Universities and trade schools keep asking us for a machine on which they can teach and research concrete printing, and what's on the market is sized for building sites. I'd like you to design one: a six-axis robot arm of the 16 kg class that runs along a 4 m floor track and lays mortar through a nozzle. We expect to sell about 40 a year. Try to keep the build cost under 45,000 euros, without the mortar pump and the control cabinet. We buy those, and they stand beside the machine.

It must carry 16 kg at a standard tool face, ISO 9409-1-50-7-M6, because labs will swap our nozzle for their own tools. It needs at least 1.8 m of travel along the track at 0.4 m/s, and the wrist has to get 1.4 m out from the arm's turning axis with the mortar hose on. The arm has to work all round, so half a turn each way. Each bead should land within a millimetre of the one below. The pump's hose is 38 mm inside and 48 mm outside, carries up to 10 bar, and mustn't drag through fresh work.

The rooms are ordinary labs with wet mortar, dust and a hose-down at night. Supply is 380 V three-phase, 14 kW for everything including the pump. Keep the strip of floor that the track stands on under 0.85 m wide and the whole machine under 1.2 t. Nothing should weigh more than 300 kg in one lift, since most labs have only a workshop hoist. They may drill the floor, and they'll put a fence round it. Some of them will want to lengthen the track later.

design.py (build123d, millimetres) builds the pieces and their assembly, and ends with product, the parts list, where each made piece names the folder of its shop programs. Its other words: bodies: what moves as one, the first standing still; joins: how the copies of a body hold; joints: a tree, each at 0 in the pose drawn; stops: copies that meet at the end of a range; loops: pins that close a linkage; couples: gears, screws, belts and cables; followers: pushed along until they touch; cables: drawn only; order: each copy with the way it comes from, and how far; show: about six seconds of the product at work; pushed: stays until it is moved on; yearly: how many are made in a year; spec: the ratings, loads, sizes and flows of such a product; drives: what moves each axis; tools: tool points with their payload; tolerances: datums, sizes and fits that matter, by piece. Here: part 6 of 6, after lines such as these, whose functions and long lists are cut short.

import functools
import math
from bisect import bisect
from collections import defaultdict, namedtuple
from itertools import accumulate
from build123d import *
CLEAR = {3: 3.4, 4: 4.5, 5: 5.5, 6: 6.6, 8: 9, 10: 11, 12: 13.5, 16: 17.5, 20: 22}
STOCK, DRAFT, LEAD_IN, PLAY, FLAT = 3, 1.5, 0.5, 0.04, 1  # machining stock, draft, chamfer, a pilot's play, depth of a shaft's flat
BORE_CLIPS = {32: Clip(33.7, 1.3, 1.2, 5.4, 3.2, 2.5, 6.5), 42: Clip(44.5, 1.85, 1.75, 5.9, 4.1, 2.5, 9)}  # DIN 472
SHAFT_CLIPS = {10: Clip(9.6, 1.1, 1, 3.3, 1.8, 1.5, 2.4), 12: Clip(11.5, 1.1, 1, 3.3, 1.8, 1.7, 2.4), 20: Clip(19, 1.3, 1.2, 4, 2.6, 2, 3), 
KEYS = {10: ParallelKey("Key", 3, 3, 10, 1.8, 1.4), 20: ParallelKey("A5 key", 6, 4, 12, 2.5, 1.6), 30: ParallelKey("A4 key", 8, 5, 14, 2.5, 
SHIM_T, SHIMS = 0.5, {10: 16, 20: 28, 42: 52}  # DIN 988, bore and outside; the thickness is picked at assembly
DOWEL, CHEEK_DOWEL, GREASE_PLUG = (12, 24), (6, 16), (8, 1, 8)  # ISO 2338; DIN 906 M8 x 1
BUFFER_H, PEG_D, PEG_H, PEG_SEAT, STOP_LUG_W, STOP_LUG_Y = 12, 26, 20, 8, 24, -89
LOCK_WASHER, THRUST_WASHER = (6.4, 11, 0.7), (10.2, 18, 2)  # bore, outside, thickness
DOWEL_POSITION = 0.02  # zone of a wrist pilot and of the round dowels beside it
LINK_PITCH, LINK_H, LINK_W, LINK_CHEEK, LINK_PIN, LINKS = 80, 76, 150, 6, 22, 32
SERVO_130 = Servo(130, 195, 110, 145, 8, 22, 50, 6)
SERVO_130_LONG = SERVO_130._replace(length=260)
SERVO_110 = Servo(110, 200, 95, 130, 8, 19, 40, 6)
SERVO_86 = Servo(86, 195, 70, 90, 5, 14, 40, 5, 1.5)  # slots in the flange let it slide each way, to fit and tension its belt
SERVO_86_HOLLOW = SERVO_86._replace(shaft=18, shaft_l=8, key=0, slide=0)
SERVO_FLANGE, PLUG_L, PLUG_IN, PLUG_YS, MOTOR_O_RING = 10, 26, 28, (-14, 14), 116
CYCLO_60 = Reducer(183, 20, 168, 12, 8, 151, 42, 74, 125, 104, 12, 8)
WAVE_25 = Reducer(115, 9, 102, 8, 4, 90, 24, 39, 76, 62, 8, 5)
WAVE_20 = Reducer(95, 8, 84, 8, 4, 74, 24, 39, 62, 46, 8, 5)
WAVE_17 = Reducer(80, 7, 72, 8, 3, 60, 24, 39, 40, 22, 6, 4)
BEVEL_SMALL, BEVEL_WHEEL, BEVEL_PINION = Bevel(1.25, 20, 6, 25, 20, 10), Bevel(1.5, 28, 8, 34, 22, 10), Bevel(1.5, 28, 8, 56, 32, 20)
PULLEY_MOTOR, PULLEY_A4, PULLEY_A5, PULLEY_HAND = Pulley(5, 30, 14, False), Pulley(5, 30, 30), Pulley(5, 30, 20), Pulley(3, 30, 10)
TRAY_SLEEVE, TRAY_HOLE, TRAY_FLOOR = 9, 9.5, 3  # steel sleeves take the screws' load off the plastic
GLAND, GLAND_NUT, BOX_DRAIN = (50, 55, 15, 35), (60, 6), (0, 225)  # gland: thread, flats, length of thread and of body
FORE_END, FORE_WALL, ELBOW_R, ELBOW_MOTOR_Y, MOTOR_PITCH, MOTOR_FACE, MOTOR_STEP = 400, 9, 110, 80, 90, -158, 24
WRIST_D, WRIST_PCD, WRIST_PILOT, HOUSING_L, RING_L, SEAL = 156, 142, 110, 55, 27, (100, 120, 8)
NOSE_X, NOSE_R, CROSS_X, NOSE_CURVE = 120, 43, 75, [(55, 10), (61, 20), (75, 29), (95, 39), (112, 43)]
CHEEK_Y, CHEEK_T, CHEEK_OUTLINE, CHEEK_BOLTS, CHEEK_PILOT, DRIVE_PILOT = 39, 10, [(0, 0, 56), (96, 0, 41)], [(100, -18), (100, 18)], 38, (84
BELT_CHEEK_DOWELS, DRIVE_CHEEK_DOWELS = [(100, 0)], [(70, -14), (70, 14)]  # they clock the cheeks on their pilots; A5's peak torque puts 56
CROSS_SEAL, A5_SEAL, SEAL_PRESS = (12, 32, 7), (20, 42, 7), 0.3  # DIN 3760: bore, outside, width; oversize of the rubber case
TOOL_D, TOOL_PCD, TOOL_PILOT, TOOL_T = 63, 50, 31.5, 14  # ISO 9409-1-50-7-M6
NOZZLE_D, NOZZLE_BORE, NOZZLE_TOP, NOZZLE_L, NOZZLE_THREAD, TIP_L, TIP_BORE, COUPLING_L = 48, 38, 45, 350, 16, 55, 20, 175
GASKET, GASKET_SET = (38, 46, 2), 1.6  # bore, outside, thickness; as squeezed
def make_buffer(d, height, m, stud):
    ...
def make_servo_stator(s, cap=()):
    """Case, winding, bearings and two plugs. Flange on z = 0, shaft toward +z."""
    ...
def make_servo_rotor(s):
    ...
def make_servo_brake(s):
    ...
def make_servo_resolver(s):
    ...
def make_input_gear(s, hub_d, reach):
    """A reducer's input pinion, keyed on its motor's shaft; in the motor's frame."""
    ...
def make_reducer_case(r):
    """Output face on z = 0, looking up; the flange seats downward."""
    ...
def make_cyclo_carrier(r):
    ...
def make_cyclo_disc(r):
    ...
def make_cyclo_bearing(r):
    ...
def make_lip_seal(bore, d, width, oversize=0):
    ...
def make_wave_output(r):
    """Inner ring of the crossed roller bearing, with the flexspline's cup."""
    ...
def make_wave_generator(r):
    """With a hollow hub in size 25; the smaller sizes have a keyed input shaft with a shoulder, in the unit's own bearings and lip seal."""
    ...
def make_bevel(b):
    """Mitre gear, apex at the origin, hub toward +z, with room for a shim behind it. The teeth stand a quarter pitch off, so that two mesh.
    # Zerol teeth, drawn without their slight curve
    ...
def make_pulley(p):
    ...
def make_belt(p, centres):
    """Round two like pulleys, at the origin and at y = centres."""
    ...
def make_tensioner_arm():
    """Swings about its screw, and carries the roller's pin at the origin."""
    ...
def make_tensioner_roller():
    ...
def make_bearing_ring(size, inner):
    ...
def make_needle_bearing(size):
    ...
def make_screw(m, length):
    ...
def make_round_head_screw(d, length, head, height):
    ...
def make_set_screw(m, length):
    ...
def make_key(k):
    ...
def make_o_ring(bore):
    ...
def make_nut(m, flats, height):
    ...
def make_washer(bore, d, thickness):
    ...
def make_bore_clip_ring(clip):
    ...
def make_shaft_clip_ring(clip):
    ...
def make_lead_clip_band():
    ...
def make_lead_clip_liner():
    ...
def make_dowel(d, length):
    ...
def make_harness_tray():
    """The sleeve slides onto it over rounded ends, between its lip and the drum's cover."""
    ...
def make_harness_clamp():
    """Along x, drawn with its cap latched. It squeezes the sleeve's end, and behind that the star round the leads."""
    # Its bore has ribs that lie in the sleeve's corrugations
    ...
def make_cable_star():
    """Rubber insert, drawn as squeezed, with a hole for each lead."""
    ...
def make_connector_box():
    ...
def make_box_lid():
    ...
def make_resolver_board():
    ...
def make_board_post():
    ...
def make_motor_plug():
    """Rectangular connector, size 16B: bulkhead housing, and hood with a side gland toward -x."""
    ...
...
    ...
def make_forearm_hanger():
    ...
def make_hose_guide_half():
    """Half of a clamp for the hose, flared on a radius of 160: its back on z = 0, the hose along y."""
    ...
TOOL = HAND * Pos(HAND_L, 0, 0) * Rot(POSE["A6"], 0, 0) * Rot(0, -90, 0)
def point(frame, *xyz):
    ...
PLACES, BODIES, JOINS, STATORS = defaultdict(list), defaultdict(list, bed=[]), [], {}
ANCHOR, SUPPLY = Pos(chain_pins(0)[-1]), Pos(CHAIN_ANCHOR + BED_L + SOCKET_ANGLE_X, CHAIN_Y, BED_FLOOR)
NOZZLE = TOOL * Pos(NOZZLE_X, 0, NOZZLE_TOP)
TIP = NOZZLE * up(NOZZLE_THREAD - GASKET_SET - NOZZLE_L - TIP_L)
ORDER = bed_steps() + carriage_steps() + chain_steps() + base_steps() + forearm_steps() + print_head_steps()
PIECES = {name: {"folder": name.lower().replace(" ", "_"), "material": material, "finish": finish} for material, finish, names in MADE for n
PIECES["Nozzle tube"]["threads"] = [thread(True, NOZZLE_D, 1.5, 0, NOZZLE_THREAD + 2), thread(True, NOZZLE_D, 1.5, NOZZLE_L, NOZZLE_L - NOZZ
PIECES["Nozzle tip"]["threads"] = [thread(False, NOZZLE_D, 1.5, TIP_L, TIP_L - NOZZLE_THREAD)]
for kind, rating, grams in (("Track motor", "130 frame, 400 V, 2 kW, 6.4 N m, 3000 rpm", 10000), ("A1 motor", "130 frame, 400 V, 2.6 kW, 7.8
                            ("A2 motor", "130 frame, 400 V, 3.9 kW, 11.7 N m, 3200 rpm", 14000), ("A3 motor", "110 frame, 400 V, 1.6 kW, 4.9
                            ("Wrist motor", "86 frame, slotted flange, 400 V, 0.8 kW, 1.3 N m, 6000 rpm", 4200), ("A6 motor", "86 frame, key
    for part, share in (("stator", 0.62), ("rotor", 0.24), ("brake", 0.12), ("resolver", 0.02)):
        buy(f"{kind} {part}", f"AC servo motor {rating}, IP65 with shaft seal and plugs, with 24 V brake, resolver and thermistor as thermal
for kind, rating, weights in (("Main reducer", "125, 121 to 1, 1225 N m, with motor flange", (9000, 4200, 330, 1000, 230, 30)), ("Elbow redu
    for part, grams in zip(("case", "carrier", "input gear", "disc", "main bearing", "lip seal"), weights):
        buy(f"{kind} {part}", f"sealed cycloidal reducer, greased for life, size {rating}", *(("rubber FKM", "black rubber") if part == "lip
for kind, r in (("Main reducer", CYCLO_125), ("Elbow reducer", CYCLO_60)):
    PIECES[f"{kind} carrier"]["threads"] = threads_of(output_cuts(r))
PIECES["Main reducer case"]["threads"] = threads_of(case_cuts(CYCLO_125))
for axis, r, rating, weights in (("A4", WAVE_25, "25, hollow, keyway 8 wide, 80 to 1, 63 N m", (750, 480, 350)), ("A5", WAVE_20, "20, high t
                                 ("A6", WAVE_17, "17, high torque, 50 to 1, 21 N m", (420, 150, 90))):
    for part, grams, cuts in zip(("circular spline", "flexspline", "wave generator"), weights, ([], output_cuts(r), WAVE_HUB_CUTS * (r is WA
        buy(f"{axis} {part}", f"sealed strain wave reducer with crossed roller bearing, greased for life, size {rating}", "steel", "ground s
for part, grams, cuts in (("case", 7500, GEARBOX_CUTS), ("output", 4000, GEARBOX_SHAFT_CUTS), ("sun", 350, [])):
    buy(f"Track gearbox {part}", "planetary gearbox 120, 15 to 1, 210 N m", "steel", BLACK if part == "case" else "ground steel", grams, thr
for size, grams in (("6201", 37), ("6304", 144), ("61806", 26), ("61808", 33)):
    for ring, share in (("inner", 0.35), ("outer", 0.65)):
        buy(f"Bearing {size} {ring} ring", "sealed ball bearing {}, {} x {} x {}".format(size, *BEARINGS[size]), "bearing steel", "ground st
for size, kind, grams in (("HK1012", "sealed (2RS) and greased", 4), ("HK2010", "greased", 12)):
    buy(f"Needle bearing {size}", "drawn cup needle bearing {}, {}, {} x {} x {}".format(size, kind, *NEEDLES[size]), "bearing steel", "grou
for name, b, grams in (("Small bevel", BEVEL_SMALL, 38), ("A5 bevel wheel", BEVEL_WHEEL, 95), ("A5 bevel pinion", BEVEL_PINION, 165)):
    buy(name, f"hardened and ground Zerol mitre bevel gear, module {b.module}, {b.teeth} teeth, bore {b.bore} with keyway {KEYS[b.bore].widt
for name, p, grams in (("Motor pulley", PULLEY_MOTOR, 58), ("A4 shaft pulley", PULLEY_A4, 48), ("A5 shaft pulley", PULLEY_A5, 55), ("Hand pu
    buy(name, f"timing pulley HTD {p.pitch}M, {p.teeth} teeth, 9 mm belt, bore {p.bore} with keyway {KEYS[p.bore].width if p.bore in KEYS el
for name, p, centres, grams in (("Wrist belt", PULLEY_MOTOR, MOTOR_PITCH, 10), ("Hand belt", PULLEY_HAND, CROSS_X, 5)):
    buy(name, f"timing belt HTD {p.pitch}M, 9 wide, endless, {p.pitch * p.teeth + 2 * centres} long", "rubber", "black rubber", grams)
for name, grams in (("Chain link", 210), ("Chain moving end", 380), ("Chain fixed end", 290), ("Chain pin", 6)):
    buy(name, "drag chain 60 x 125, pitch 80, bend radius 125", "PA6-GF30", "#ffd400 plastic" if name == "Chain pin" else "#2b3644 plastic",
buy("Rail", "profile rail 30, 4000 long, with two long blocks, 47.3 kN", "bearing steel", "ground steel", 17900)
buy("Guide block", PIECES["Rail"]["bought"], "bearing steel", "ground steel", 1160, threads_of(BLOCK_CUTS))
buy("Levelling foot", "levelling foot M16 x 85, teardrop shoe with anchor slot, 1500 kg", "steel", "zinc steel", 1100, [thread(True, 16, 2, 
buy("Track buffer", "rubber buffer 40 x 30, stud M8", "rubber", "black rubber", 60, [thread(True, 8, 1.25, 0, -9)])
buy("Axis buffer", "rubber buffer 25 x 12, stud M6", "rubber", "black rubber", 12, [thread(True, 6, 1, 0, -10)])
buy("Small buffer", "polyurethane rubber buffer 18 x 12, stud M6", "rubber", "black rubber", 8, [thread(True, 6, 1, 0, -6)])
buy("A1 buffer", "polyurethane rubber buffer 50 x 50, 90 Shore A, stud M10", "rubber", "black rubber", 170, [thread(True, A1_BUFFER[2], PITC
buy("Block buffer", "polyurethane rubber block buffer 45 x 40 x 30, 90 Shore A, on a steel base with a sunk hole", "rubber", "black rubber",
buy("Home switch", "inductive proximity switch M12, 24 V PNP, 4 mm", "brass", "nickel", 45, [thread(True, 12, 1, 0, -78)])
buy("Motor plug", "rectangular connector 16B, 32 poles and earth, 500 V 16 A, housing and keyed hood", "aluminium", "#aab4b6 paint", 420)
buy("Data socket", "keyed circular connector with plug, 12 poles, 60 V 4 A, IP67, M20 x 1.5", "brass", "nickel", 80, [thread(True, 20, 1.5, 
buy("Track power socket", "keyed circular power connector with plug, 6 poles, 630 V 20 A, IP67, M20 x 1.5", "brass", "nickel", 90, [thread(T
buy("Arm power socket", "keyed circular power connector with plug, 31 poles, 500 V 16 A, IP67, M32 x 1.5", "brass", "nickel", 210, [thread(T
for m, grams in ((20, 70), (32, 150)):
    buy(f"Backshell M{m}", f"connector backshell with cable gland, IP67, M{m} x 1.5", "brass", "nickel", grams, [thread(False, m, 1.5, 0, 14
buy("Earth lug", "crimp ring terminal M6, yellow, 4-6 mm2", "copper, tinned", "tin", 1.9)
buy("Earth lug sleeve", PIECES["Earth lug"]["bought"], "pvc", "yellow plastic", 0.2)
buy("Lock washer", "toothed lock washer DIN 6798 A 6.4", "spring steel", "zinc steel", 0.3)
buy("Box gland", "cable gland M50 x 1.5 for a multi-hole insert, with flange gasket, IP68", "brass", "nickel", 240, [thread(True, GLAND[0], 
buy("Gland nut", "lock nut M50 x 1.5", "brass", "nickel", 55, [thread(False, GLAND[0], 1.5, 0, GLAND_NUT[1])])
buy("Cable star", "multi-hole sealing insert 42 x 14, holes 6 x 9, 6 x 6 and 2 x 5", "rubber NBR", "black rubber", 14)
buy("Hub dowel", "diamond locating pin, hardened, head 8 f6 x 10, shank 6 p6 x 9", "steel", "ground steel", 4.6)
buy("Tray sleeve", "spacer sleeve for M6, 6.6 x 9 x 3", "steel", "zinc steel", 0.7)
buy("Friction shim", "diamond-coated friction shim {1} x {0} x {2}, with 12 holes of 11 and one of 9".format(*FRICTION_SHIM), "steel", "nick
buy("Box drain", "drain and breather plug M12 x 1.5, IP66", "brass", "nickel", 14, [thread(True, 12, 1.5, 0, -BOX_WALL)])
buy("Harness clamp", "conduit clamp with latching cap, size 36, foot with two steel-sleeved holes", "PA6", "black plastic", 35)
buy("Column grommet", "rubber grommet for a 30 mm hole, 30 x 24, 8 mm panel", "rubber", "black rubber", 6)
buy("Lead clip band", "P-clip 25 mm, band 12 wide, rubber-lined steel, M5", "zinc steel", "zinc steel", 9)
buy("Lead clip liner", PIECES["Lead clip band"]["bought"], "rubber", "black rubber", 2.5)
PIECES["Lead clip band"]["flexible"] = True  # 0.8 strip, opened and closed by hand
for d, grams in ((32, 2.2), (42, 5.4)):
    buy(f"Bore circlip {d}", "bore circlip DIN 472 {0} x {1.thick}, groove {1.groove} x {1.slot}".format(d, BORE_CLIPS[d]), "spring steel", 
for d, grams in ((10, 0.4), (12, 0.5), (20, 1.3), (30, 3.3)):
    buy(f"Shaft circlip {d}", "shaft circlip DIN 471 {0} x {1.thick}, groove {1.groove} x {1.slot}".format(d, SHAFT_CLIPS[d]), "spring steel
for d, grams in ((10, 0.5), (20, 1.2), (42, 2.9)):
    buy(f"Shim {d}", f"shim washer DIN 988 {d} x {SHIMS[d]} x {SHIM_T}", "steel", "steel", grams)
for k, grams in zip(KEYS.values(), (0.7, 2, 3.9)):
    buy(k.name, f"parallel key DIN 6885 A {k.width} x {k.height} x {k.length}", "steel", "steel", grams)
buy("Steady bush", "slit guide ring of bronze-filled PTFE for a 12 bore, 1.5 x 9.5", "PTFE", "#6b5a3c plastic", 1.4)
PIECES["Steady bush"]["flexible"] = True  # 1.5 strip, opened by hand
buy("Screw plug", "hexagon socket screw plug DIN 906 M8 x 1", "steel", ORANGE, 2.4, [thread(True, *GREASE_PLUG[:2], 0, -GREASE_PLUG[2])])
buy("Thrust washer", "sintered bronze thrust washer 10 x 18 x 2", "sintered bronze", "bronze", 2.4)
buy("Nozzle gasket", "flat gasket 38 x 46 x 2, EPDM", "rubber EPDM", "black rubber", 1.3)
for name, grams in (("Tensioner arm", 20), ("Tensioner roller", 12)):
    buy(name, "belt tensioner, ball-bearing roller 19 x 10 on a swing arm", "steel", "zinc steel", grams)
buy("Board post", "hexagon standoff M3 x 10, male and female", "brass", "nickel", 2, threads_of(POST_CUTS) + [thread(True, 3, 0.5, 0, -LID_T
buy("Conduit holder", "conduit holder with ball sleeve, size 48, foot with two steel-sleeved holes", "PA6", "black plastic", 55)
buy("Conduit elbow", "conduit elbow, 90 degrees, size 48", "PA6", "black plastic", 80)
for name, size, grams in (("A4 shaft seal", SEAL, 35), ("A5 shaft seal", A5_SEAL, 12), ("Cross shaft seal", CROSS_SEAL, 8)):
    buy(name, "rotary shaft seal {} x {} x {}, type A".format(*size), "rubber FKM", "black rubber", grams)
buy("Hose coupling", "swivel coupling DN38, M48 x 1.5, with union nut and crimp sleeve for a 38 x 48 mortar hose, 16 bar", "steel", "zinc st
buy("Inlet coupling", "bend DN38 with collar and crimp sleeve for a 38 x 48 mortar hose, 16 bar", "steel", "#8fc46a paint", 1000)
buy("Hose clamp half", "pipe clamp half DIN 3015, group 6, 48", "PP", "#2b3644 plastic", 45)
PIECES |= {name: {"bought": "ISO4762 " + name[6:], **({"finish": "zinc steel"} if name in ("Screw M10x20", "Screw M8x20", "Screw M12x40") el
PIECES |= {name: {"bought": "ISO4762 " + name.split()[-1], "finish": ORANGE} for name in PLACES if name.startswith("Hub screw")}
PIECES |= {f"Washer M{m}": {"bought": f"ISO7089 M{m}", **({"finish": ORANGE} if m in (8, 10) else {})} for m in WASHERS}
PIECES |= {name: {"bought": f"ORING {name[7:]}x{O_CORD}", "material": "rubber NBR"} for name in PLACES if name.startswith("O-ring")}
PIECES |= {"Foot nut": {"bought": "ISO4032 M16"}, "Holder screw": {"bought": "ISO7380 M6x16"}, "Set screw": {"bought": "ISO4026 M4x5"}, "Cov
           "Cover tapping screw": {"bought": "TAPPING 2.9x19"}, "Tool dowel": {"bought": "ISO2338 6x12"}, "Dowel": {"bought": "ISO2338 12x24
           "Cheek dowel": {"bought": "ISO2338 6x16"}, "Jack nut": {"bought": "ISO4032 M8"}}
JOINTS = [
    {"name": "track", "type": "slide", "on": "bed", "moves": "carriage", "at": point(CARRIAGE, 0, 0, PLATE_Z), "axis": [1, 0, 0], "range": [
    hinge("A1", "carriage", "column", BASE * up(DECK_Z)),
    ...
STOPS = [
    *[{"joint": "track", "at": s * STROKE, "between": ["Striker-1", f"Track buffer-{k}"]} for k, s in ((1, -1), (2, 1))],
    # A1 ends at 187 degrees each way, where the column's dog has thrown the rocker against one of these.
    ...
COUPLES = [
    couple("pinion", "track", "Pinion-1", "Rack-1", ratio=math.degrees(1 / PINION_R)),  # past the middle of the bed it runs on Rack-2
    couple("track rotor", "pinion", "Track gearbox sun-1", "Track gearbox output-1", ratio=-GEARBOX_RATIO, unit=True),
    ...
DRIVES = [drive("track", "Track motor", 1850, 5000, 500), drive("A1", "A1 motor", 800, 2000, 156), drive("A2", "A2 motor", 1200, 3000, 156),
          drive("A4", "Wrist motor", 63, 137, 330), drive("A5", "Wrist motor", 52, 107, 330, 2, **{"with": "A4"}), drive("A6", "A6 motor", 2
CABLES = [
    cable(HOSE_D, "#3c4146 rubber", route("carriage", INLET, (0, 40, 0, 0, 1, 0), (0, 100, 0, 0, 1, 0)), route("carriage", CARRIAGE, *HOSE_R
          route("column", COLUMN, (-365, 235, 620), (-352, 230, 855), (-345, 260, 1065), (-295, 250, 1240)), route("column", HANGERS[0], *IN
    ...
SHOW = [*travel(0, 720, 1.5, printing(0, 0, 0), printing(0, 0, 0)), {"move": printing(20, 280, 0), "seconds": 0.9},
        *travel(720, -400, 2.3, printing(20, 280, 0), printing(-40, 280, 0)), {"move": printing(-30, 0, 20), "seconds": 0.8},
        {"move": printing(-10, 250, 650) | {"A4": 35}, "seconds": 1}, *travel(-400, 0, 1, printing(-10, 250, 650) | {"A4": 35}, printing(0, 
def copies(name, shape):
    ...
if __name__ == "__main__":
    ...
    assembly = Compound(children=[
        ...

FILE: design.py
        *copies("Block buffer", make_block_buffer()),  # Block buffer
        *copies("Harness tray", make_harness_tray()),  # Harness tray
        *copies("Tray sleeve", make_washer(CLEAR[6], TRAY_SLEEVE, TRAY_FLOOR)),  # Tray sleeve
        *copies("Harness clamp", make_harness_clamp()),  # Harness clamp
        *copies("Cable star", make_cable_star()),  # Cable star
        *copies("Small buffer", make_buffer(18, BUFFER_H, 6, 6)),  # Small buffer
        *copies("Holder screw", make_round_head_screw(6, 16, 10.5, 3.3)),  # Holder screw
        *copies("Cover screw", make_round_head_screw(6, 12, 10.5, 3.3)),  # Cover screw
        *copies("Connector box", make_connector_box()),  # Connector box
        *copies("Box gland", make_box_gland()),  # Box gland
        *copies("Gland nut", make_nut(GLAND[0], *GLAND_NUT)),  # Gland nut
        *copies("Box drain", make_box_drain()),  # Box drain
        *copies("Motor plug", make_motor_plug()),  # Motor plug
        *copies("Box lid", make_box_lid()),  # Box lid
        *copies("Board post", make_board_post()),  # Board post
        *copies("Resolver board", make_resolver_board()),  # Resolver board
        *copies("A1 motor stator", make_servo_stator(SERVO_130)),  # A1 motor stator
        *copies("A1 motor rotor", make_servo_rotor(SERVO_130)),  # A1 motor rotor
        *copies("A1 motor brake", make_servo_brake(SERVO_130)),  # A1 motor brake
        *copies("A1 motor resolver", make_servo_resolver(SERVO_130)),  # A1 motor resolver
        *copies("Conduit elbow", make_conduit_elbow()),  # Conduit elbow
        *copies("A2 motor stator", make_servo_stator(SERVO_130_LONG)),  # A2 motor stator
        *copies("A2 motor rotor", make_servo_rotor(SERVO_130_LONG)),  # A2 motor rotor
        *copies("A2 motor brake", make_servo_brake(SERVO_130_LONG)),  # A2 motor brake
        *copies("A2 motor resolver", make_servo_resolver(SERVO_130_LONG)),  # A2 motor resolver
        *copies("Upper arm", make_upper_arm()),  # Upper arm
        *copies("Stop peg", make_stop_peg()),  # Stop peg
        *copies("Stop block", make_stop_block()),  # Stop block
        *copies("Forearm", make_forearm()),  # Forearm
        *copies("Bearing 61806 outer ring", make_bearing_ring("61806", inner=False)),  # Bearing 61806 outer ring
        *copies("Bearing 61806 inner ring", make_bearing_ring("61806", inner=True)),  # Bearing 61806 inner ring
        *copies("Wrist neck", make_wrist_neck()),  # Wrist neck
        *copies("A5 shaft", make_a5_shaft()),  # A5 shaft
        *copies("Steady bush", make_steady_bush()),  # Steady bush
        *copies("Needle bearing HK1012", make_needle_bearing("HK1012")),  # Needle bearing HK1012
        *copies("Bearing 6304 outer ring", make_bearing_ring("6304", inner=False)),  # Bearing 6304 outer ring
        *copies("Bearing 6304 inner ring", make_bearing_ring("6304", inner=True)),  # Bearing 6304 inner ring
        *copies("A5 bevel pinion", make_bevel(BEVEL_PINION)),  # A5 bevel pinion
        *copies("Set screw", make_set_screw(4, 5)),  # Set screw
        *copies("Screw plug", make_set_screw(*GREASE_PLUG[::2])),  # Screw plug
        *copies("Key", make_key(KEYS[10])),  # Key
        *copies("A5 key", make_key(KEYS[20])),  # A5 key
        *copies("A4 key", make_key(KEYS[30])),  # A4 key
        *copies("Shim 10", make_washer(10, SHIMS[10], SHIM_T)),  # Shim 10
        *copies("Shim 20", make_washer(20, SHIMS[20], SHIM_T)),  # Shim 20
        *copies("Shim 42", make_washer(42, SHIMS[42], SHIM_T)),  # Shim 42
        *copies("A6 shaft", make_a6_shaft()),  # A6 shaft
        *copies("Small bevel", make_bevel(BEVEL_SMALL)),  # Small bevel
        *copies("Thrust washer", make_washer(*THRUST_WASHER)),  # Thrust washer
        *copies("Shaft circlip 10", make_shaft_clip_ring(SHAFT_CLIPS[10])),  # Shaft circlip 10
        *copies("Shaft circlip 12", make_shaft_clip_ring(SHAFT_CLIPS[12])),  # Shaft circlip 12
        *copies("Shaft circlip 20", make_shaft_clip_ring(SHAFT_CLIPS[20])),  # Shaft circlip 20
        *copies("Shaft circlip 30", make_shaft_clip_ring(SHAFT_CLIPS[30])),  # Shaft circlip 30
        *copies("Bearing sleeve", make_bearing_sleeve()),  # Bearing sleeve
        *copies("Cross shaft", make_cross_shaft()),  # Cross shaft
        *copies("Bearing 6201 outer ring", make_bearing_ring("6201", inner=False)),  # Bearing 6201 outer ring
        *copies("Bearing 6201 inner ring", make_bearing_ring("6201", inner=True)),  # Bearing 6201 inner ring
        *copies("Bore circlip 32", make_bore_clip_ring(BORE_CLIPS[32])),  # Bore circlip 32
        *copies("Bore circlip 42", make_bore_clip_ring(BORE_CLIPS[42])),  # Bore circlip 42
        *copies("Pulley spacer", make_pulley_spacer()),  # Pulley spacer
        *copies("A4 circular spline", make_reducer_case(WAVE_25)),  # A4 circular spline
        *copies("A4 flexspline", make_wave_output(WAVE_25)),  # A4 flexspline
        *copies("A4 wave generator", make_wave_generator(WAVE_25)),  # A4 wave generator
        *copies("A4 shaft", make_a4_shaft()),  # A4 shaft
        *copies("Needle bearing HK2010", make_needle_bearing("HK2010")),  # Needle bearing HK2010
        *copies("Wrist housing", make_wrist_housing()),  # Wrist housing
        *copies("Seal ring", make_seal_ring()),  # Seal ring
        *copies("A4 shaft seal", make_lip_seal(*SEAL, SEAL_PRESS)),  # A4 shaft seal
        *copies("A5 shaft seal", make_lip_seal(*A5_SEAL, SEAL_PRESS)),  # A5 shaft seal
        *copies("Cross shaft seal", make_lip_seal(*CROSS_SEAL, SEAL_PRESS)),  # Cross shaft seal
        *copies("O-ring 48", make_o_ring(48)),  # O-ring 48
        *copies("O-ring 56", make_o_ring(56)),  # O-ring 56
        *copies("O-ring 70", make_o_ring(70)),  # O-ring 70
        *copies("O-ring 116", make_o_ring(MOTOR_O_RING)),  # O-ring 116
        *copies("Roll flange", make_roll_flange()),  # Roll flange
        *copies("A5 circular spline", make_reducer_case(WAVE_20)),  # A5 circular spline
        *copies("A5 flexspline", make_wave_output(WAVE_20)),  # A5 flexspline
        *copies("A5 wave generator", make_wave_generator(WAVE_20)),  # A5 wave generator
        *copies("A5 bevel wheel", make_bevel(BEVEL_WHEEL)),  # A5 bevel wheel
        *copies("Swing housing", make_swing_housing()),  # Swing housing
        *copies("A6 circular spline", make_reducer_case(WAVE_17)),  # A6 circular spline
        *copies("A6 flexspline", make_wave_output(WAVE_17)),  # A6 flexspline
        *copies("A6 wave generator", make_wave_generator(WAVE_17)),  # A6 wave generator
        *copies("Nose cap", make_nose_cap()),  # Nose cap
        *copies("Tool flange", make_tool_flange()),  # Tool flange
        *copies("Belt cheek", make_belt_cheek()),  # Belt cheek
        *copies("Bearing 61808 outer ring", make_bearing_ring("61808", inner=False)),  # Bearing 61808 outer ring
        *copies("Bearing 61808 inner ring", make_bearing_ring("61808", inner=True)),  # Bearing 61808 inner ring
        *copies("Hand pulley", make_pulley(PULLEY_HAND)),  # Hand pulley
        *copies("Hand belt", make_belt(PULLEY_HAND, CROSS_X)),  # Hand belt
        *copies("Tensioner arm", make_tensioner_arm()),  # Tensioner arm
        *copies("Tensioner roller", make_tensioner_roller()),  # Tensioner roller
        *copies("Belt cover", make_belt_cover()),  # Belt cover
        *copies("Cover tapping screw", make_round_head_screw(2.9, 19, 5.6, 2.2)),  # Cover tapping screw
        *copies("Drive cheek", make_drive_cheek()),  # Drive cheek
        *copies("A4 shaft pulley", make_pulley(PULLEY_A4)),  # A4 shaft pulley
        *copies("A5 shaft pulley", make_pulley(PULLEY_A5)),  # A5 shaft pulley
        *copies("Wrist motor stator", make_servo_stator(SERVO_86)),  # Wrist motor stator
        *copies("Wrist motor rotor", make_servo_rotor(SERVO_86)),  # Wrist motor rotor
        *copies("Wrist motor brake", make_servo_brake(SERVO_86)),  # Wrist motor brake
        *copies("Wrist motor resolver", make_servo_resolver(SERVO_86)),  # Wrist motor resolver
        *copies("Motor pulley", make_pulley(PULLEY_MOTOR)),  # Motor pulley
        *copies("Wrist belt", make_belt(PULLEY_MOTOR, MOTOR_PITCH)),  # Wrist belt
        *copies("A6 motor stator", make_servo_stator(SERVO_86_HOLLOW)),  # A6 motor stator
        *copies("A6 motor rotor", make_servo_rotor(SERVO_86_HOLLOW)),  # A6 motor rotor
        *copies("A6 motor brake", make_servo_brake(SERVO_86_HOLLOW)),  # A6 motor brake
        *copies("A6 motor resolver", make_servo_resolver(SERVO_86_HOLLOW)),  # A6 motor resolver
        *copies("Window cover", make_window_cover()),  # Window cover
        *copies("Lead clip band", make_lead_clip_band()),  # Lead clip band
        *copies("Lead clip liner", make_lead_clip_liner()),  # Lead clip liner
        *copies("Elbow reducer case", make_reducer_case(CYCLO_60)),  # Elbow reducer case
        *copies("Elbow reducer carrier", make_cyclo_carrier(CYCLO_60)),  # Elbow reducer carrier
        *copies("Elbow reducer input gear", make_input_gear(SERVO_110, 30, 147.9)),  # Elbow reducer input gear
        *copies("Elbow reducer disc", make_cyclo_disc(CYCLO_60)),  # Elbow reducer disc
        *copies("Elbow reducer main bearing", make_cyclo_bearing(CYCLO_60)),  # Elbow reducer main bearing
        *copies("Elbow reducer lip seal", make_lip_seal(CYCLO_60.out, CYCLO_60.out + 12, 8)),  # Elbow reducer lip seal
        *copies("A3 motor stator", make_servo_stator(SERVO_110)),  # A3 motor stator
        *copies("A3 motor rotor", make_servo_rotor(SERVO_110)),  # A3 motor rotor
        *copies("A3 motor brake", make_servo_brake(SERVO_110)),  # A3 motor brake
        *copies("A3 motor resolver", make_servo_resolver(SERVO_110)),  # A3 motor resolver
        *copies("Axis buffer", make_buffer(25, BUFFER_H, 6, 10)),  # Axis buffer
        *copies("Column mast", make_column_mast()),  # Column mast
        *copies("Mast insert", make_mast_insert()),  # Mast insert
        *copies("Column hanger", make_column_hanger()),  # Column hanger
        *copies("Forearm mast", make_forearm_mast()),  # Forearm mast
        *copies("Forearm hanger", make_forearm_hanger()),  # Forearm hanger

        *copies("Hose guide half", make_hose_guide_half()),  # Hose guide half
        *copies("Tool dowel", make_dowel(6, 12)),  # Tool dowel
        *copies("Tool bracket", make_tool_bracket()),  # Tool bracket
        *copies("Stem disc", make_stem_disc()),  # Stem disc
        *copies("Stem", make_stem()),  # Stem
        *copies("Nozzle clamp", make_nozzle_clamp()),  # Nozzle clamp
        *copies("Nozzle tube", make_nozzle_tube()),  # Nozzle tube
        *copies("Clamp cap", make_clamp_cap()),  # Clamp cap
        *copies("Nozzle gasket", make_washer(*GASKET)),  # Nozzle gasket
        *copies("Nozzle tip", make_nozzle_tip()),  # Nozzle tip
        *copies("Hose coupling", make_hose_coupling()),  # Hose coupling
        *copies("Screw M3x6", make_screw(3, 6)),  # Screw M3x6
        *copies("Screw M3x20", make_screw(3, 20)),  # Screw M3x20
        *copies("Screw M4x12", make_screw(4, 12)),  # Screw M4x12
        *copies("Screw M4x20", make_screw(4, 20)),  # Screw M4x20
        *copies("Screw M5x10", make_screw(5, 10)),  # Screw M5x10
        *copies("Screw M5x12", make_screw(5, 12)),  # Screw M5x12
        *copies("Screw M5x16", make_screw(5, 16)),  # Screw M5x16
        *copies("Screw M5x20", make_screw(5, 20)),  # Screw M5x20
        *copies("Screw M5x70", make_screw(5, 70)),  # Screw M5x70
        *copies("Screw M5x80", make_screw(5, 80)),  # Screw M5x80
        *copies("Screw M6x10", make_screw(6, 10)),  # Screw M6x10
        *copies("Screw M6x16", make_screw(6, 16)),  # Screw M6x16
        *copies("Screw M6x20", make_screw(6, 20)),  # Screw M6x20
        *copies("Screw M6x25", make_screw(6, 25)),  # Screw M6x25
        *copies("Screw M6x80", make_screw(6, 80)),  # Screw M6x80
        *copies("Screw M6x130", make_screw(6, 130)),  # Screw M6x130
        *copies("Screw M8x16", make_screw(8, 16)),  # Screw M8x16
        *copies("Screw M8x20", make_screw(8, 20)),  # Screw M8x20
        *copies("Screw M8x25", make_screw(8, 25)),  # Screw M8x25
        *copies("Hub screw M8x25", make_screw(8, 25)),  # Hub screw M8x25
        *copies("Screw M8x30", make_screw(8, 30)),  # Screw M8x30
        *copies("Screw M8x35", make_screw(8, 35)),  # Screw M8x35
        *copies("Screw M8x40", make_screw(8, 40)),  # Screw M8x40
        *copies("Screw M8x45", make_screw(8, 45)),  # Screw M8x45
        *copies("Screw M8x75", make_screw(8, 75)),  # Screw M8x75
        *copies("Screw M8x80", make_screw(8, 80)),  # Screw M8x80
        *copies("Screw M10x20", make_screw(10, 20)),  # Screw M10x20
        *copies("Screw M10x25", make_screw(10, 25)),  # Screw M10x25
        *copies("Screw M10x30", make_screw(10, 30)),  # Screw M10x30
        *copies("Hub screw M10x30", make_screw(10, 30)),  # Hub screw M10x30
        *copies("Screw M10x35", make_screw(10, 35)),  # Screw M10x35
        *copies("Screw M10x40", make_screw(10, 40)),  # Screw M10x40
        *copies("Screw M10x65", make_screw(10, 65)),  # Screw M10x65
        *copies("Screw M10x80", make_screw(10, 80)),  # Screw M10x80
        *copies("Screw M12x40", make_screw(12, 40)),  # Screw M12x40
        *copies("Screw M20x45", make_screw(20, 45)),  # Screw M20x45
    ])


def placed_close(*spots):
    """A pilot and the round dowels beside it, each by a point on its axis."""
    return {"features": [{"at": list(spot), "d": d, "position": DOWEL_POSITION} for spot, d in spots]}


def cheek_fits(pilot, dowel_y):
    return placed_close(((DRIVE_PILOT[0], CHEEK_Y + 2, 0), pilot), *[((x, dowel_y, z), CHEEK_DOWEL[0]) for x, z in DRIVE_CHEEK_DOWELS])


TOLERANCES = {"Swing housing": cheek_fits(DRIVE_PILOT[1] - PLAY, CHEEK_Y - 2), "Drive cheek": cheek_fits(DRIVE_PILOT[1], CHEEK_Y + 2),
              "Tool flange": placed_close(((0, 0, TOOL_T - 2), TOOL_PILOT), ((*TOOL_DOWEL, TOOL_T - 2), 6)),
              "Tool bracket": placed_close(((0, 0, 2), TOOL_PILOT - PLAY), ((*TOOL_DOWEL, -2), 6))}

product = {
    "name": "Concrete printing robot arm on a floor track",
    "yearly": 40,
    "pieces": PIECES,
    "bodies": dict(BODIES),
    "joins": JOINS,
    "joints": JOINTS,
    "stops": STOPS,
    "followers": [{"joint": "stop rocker", "between": ["Stop rocker-1", "Column-1"], "pushed": True}],
    "loops": [{"between": [f"chain link {LINKS}", "bed"], "at": point(ANCHOR), "axis": [0, 1, 0]}],
    "couples": COUPLES,
    "drives": DRIVES,
    "tools": [{"on": "Tool flange-1", "at": point(TOOL), "payload_kg": 16}],
    "cables": CABLES,
    "tolerances": TOLERANCES,
    "order": ORDER,
    "show": SHOW,
    "spec": {"grams": 1000000, "volts": 380, "watts": 14000, "mates": [["Tool flange-1", "PCD 50"]],
             "flows": [{"of": "mortar", "bar": 10, "in": point(NOZZLE, 0, 0, 70), "out": point(TIP, 0, 0, 3), "bore": TIP_BORE - 1}]},
}
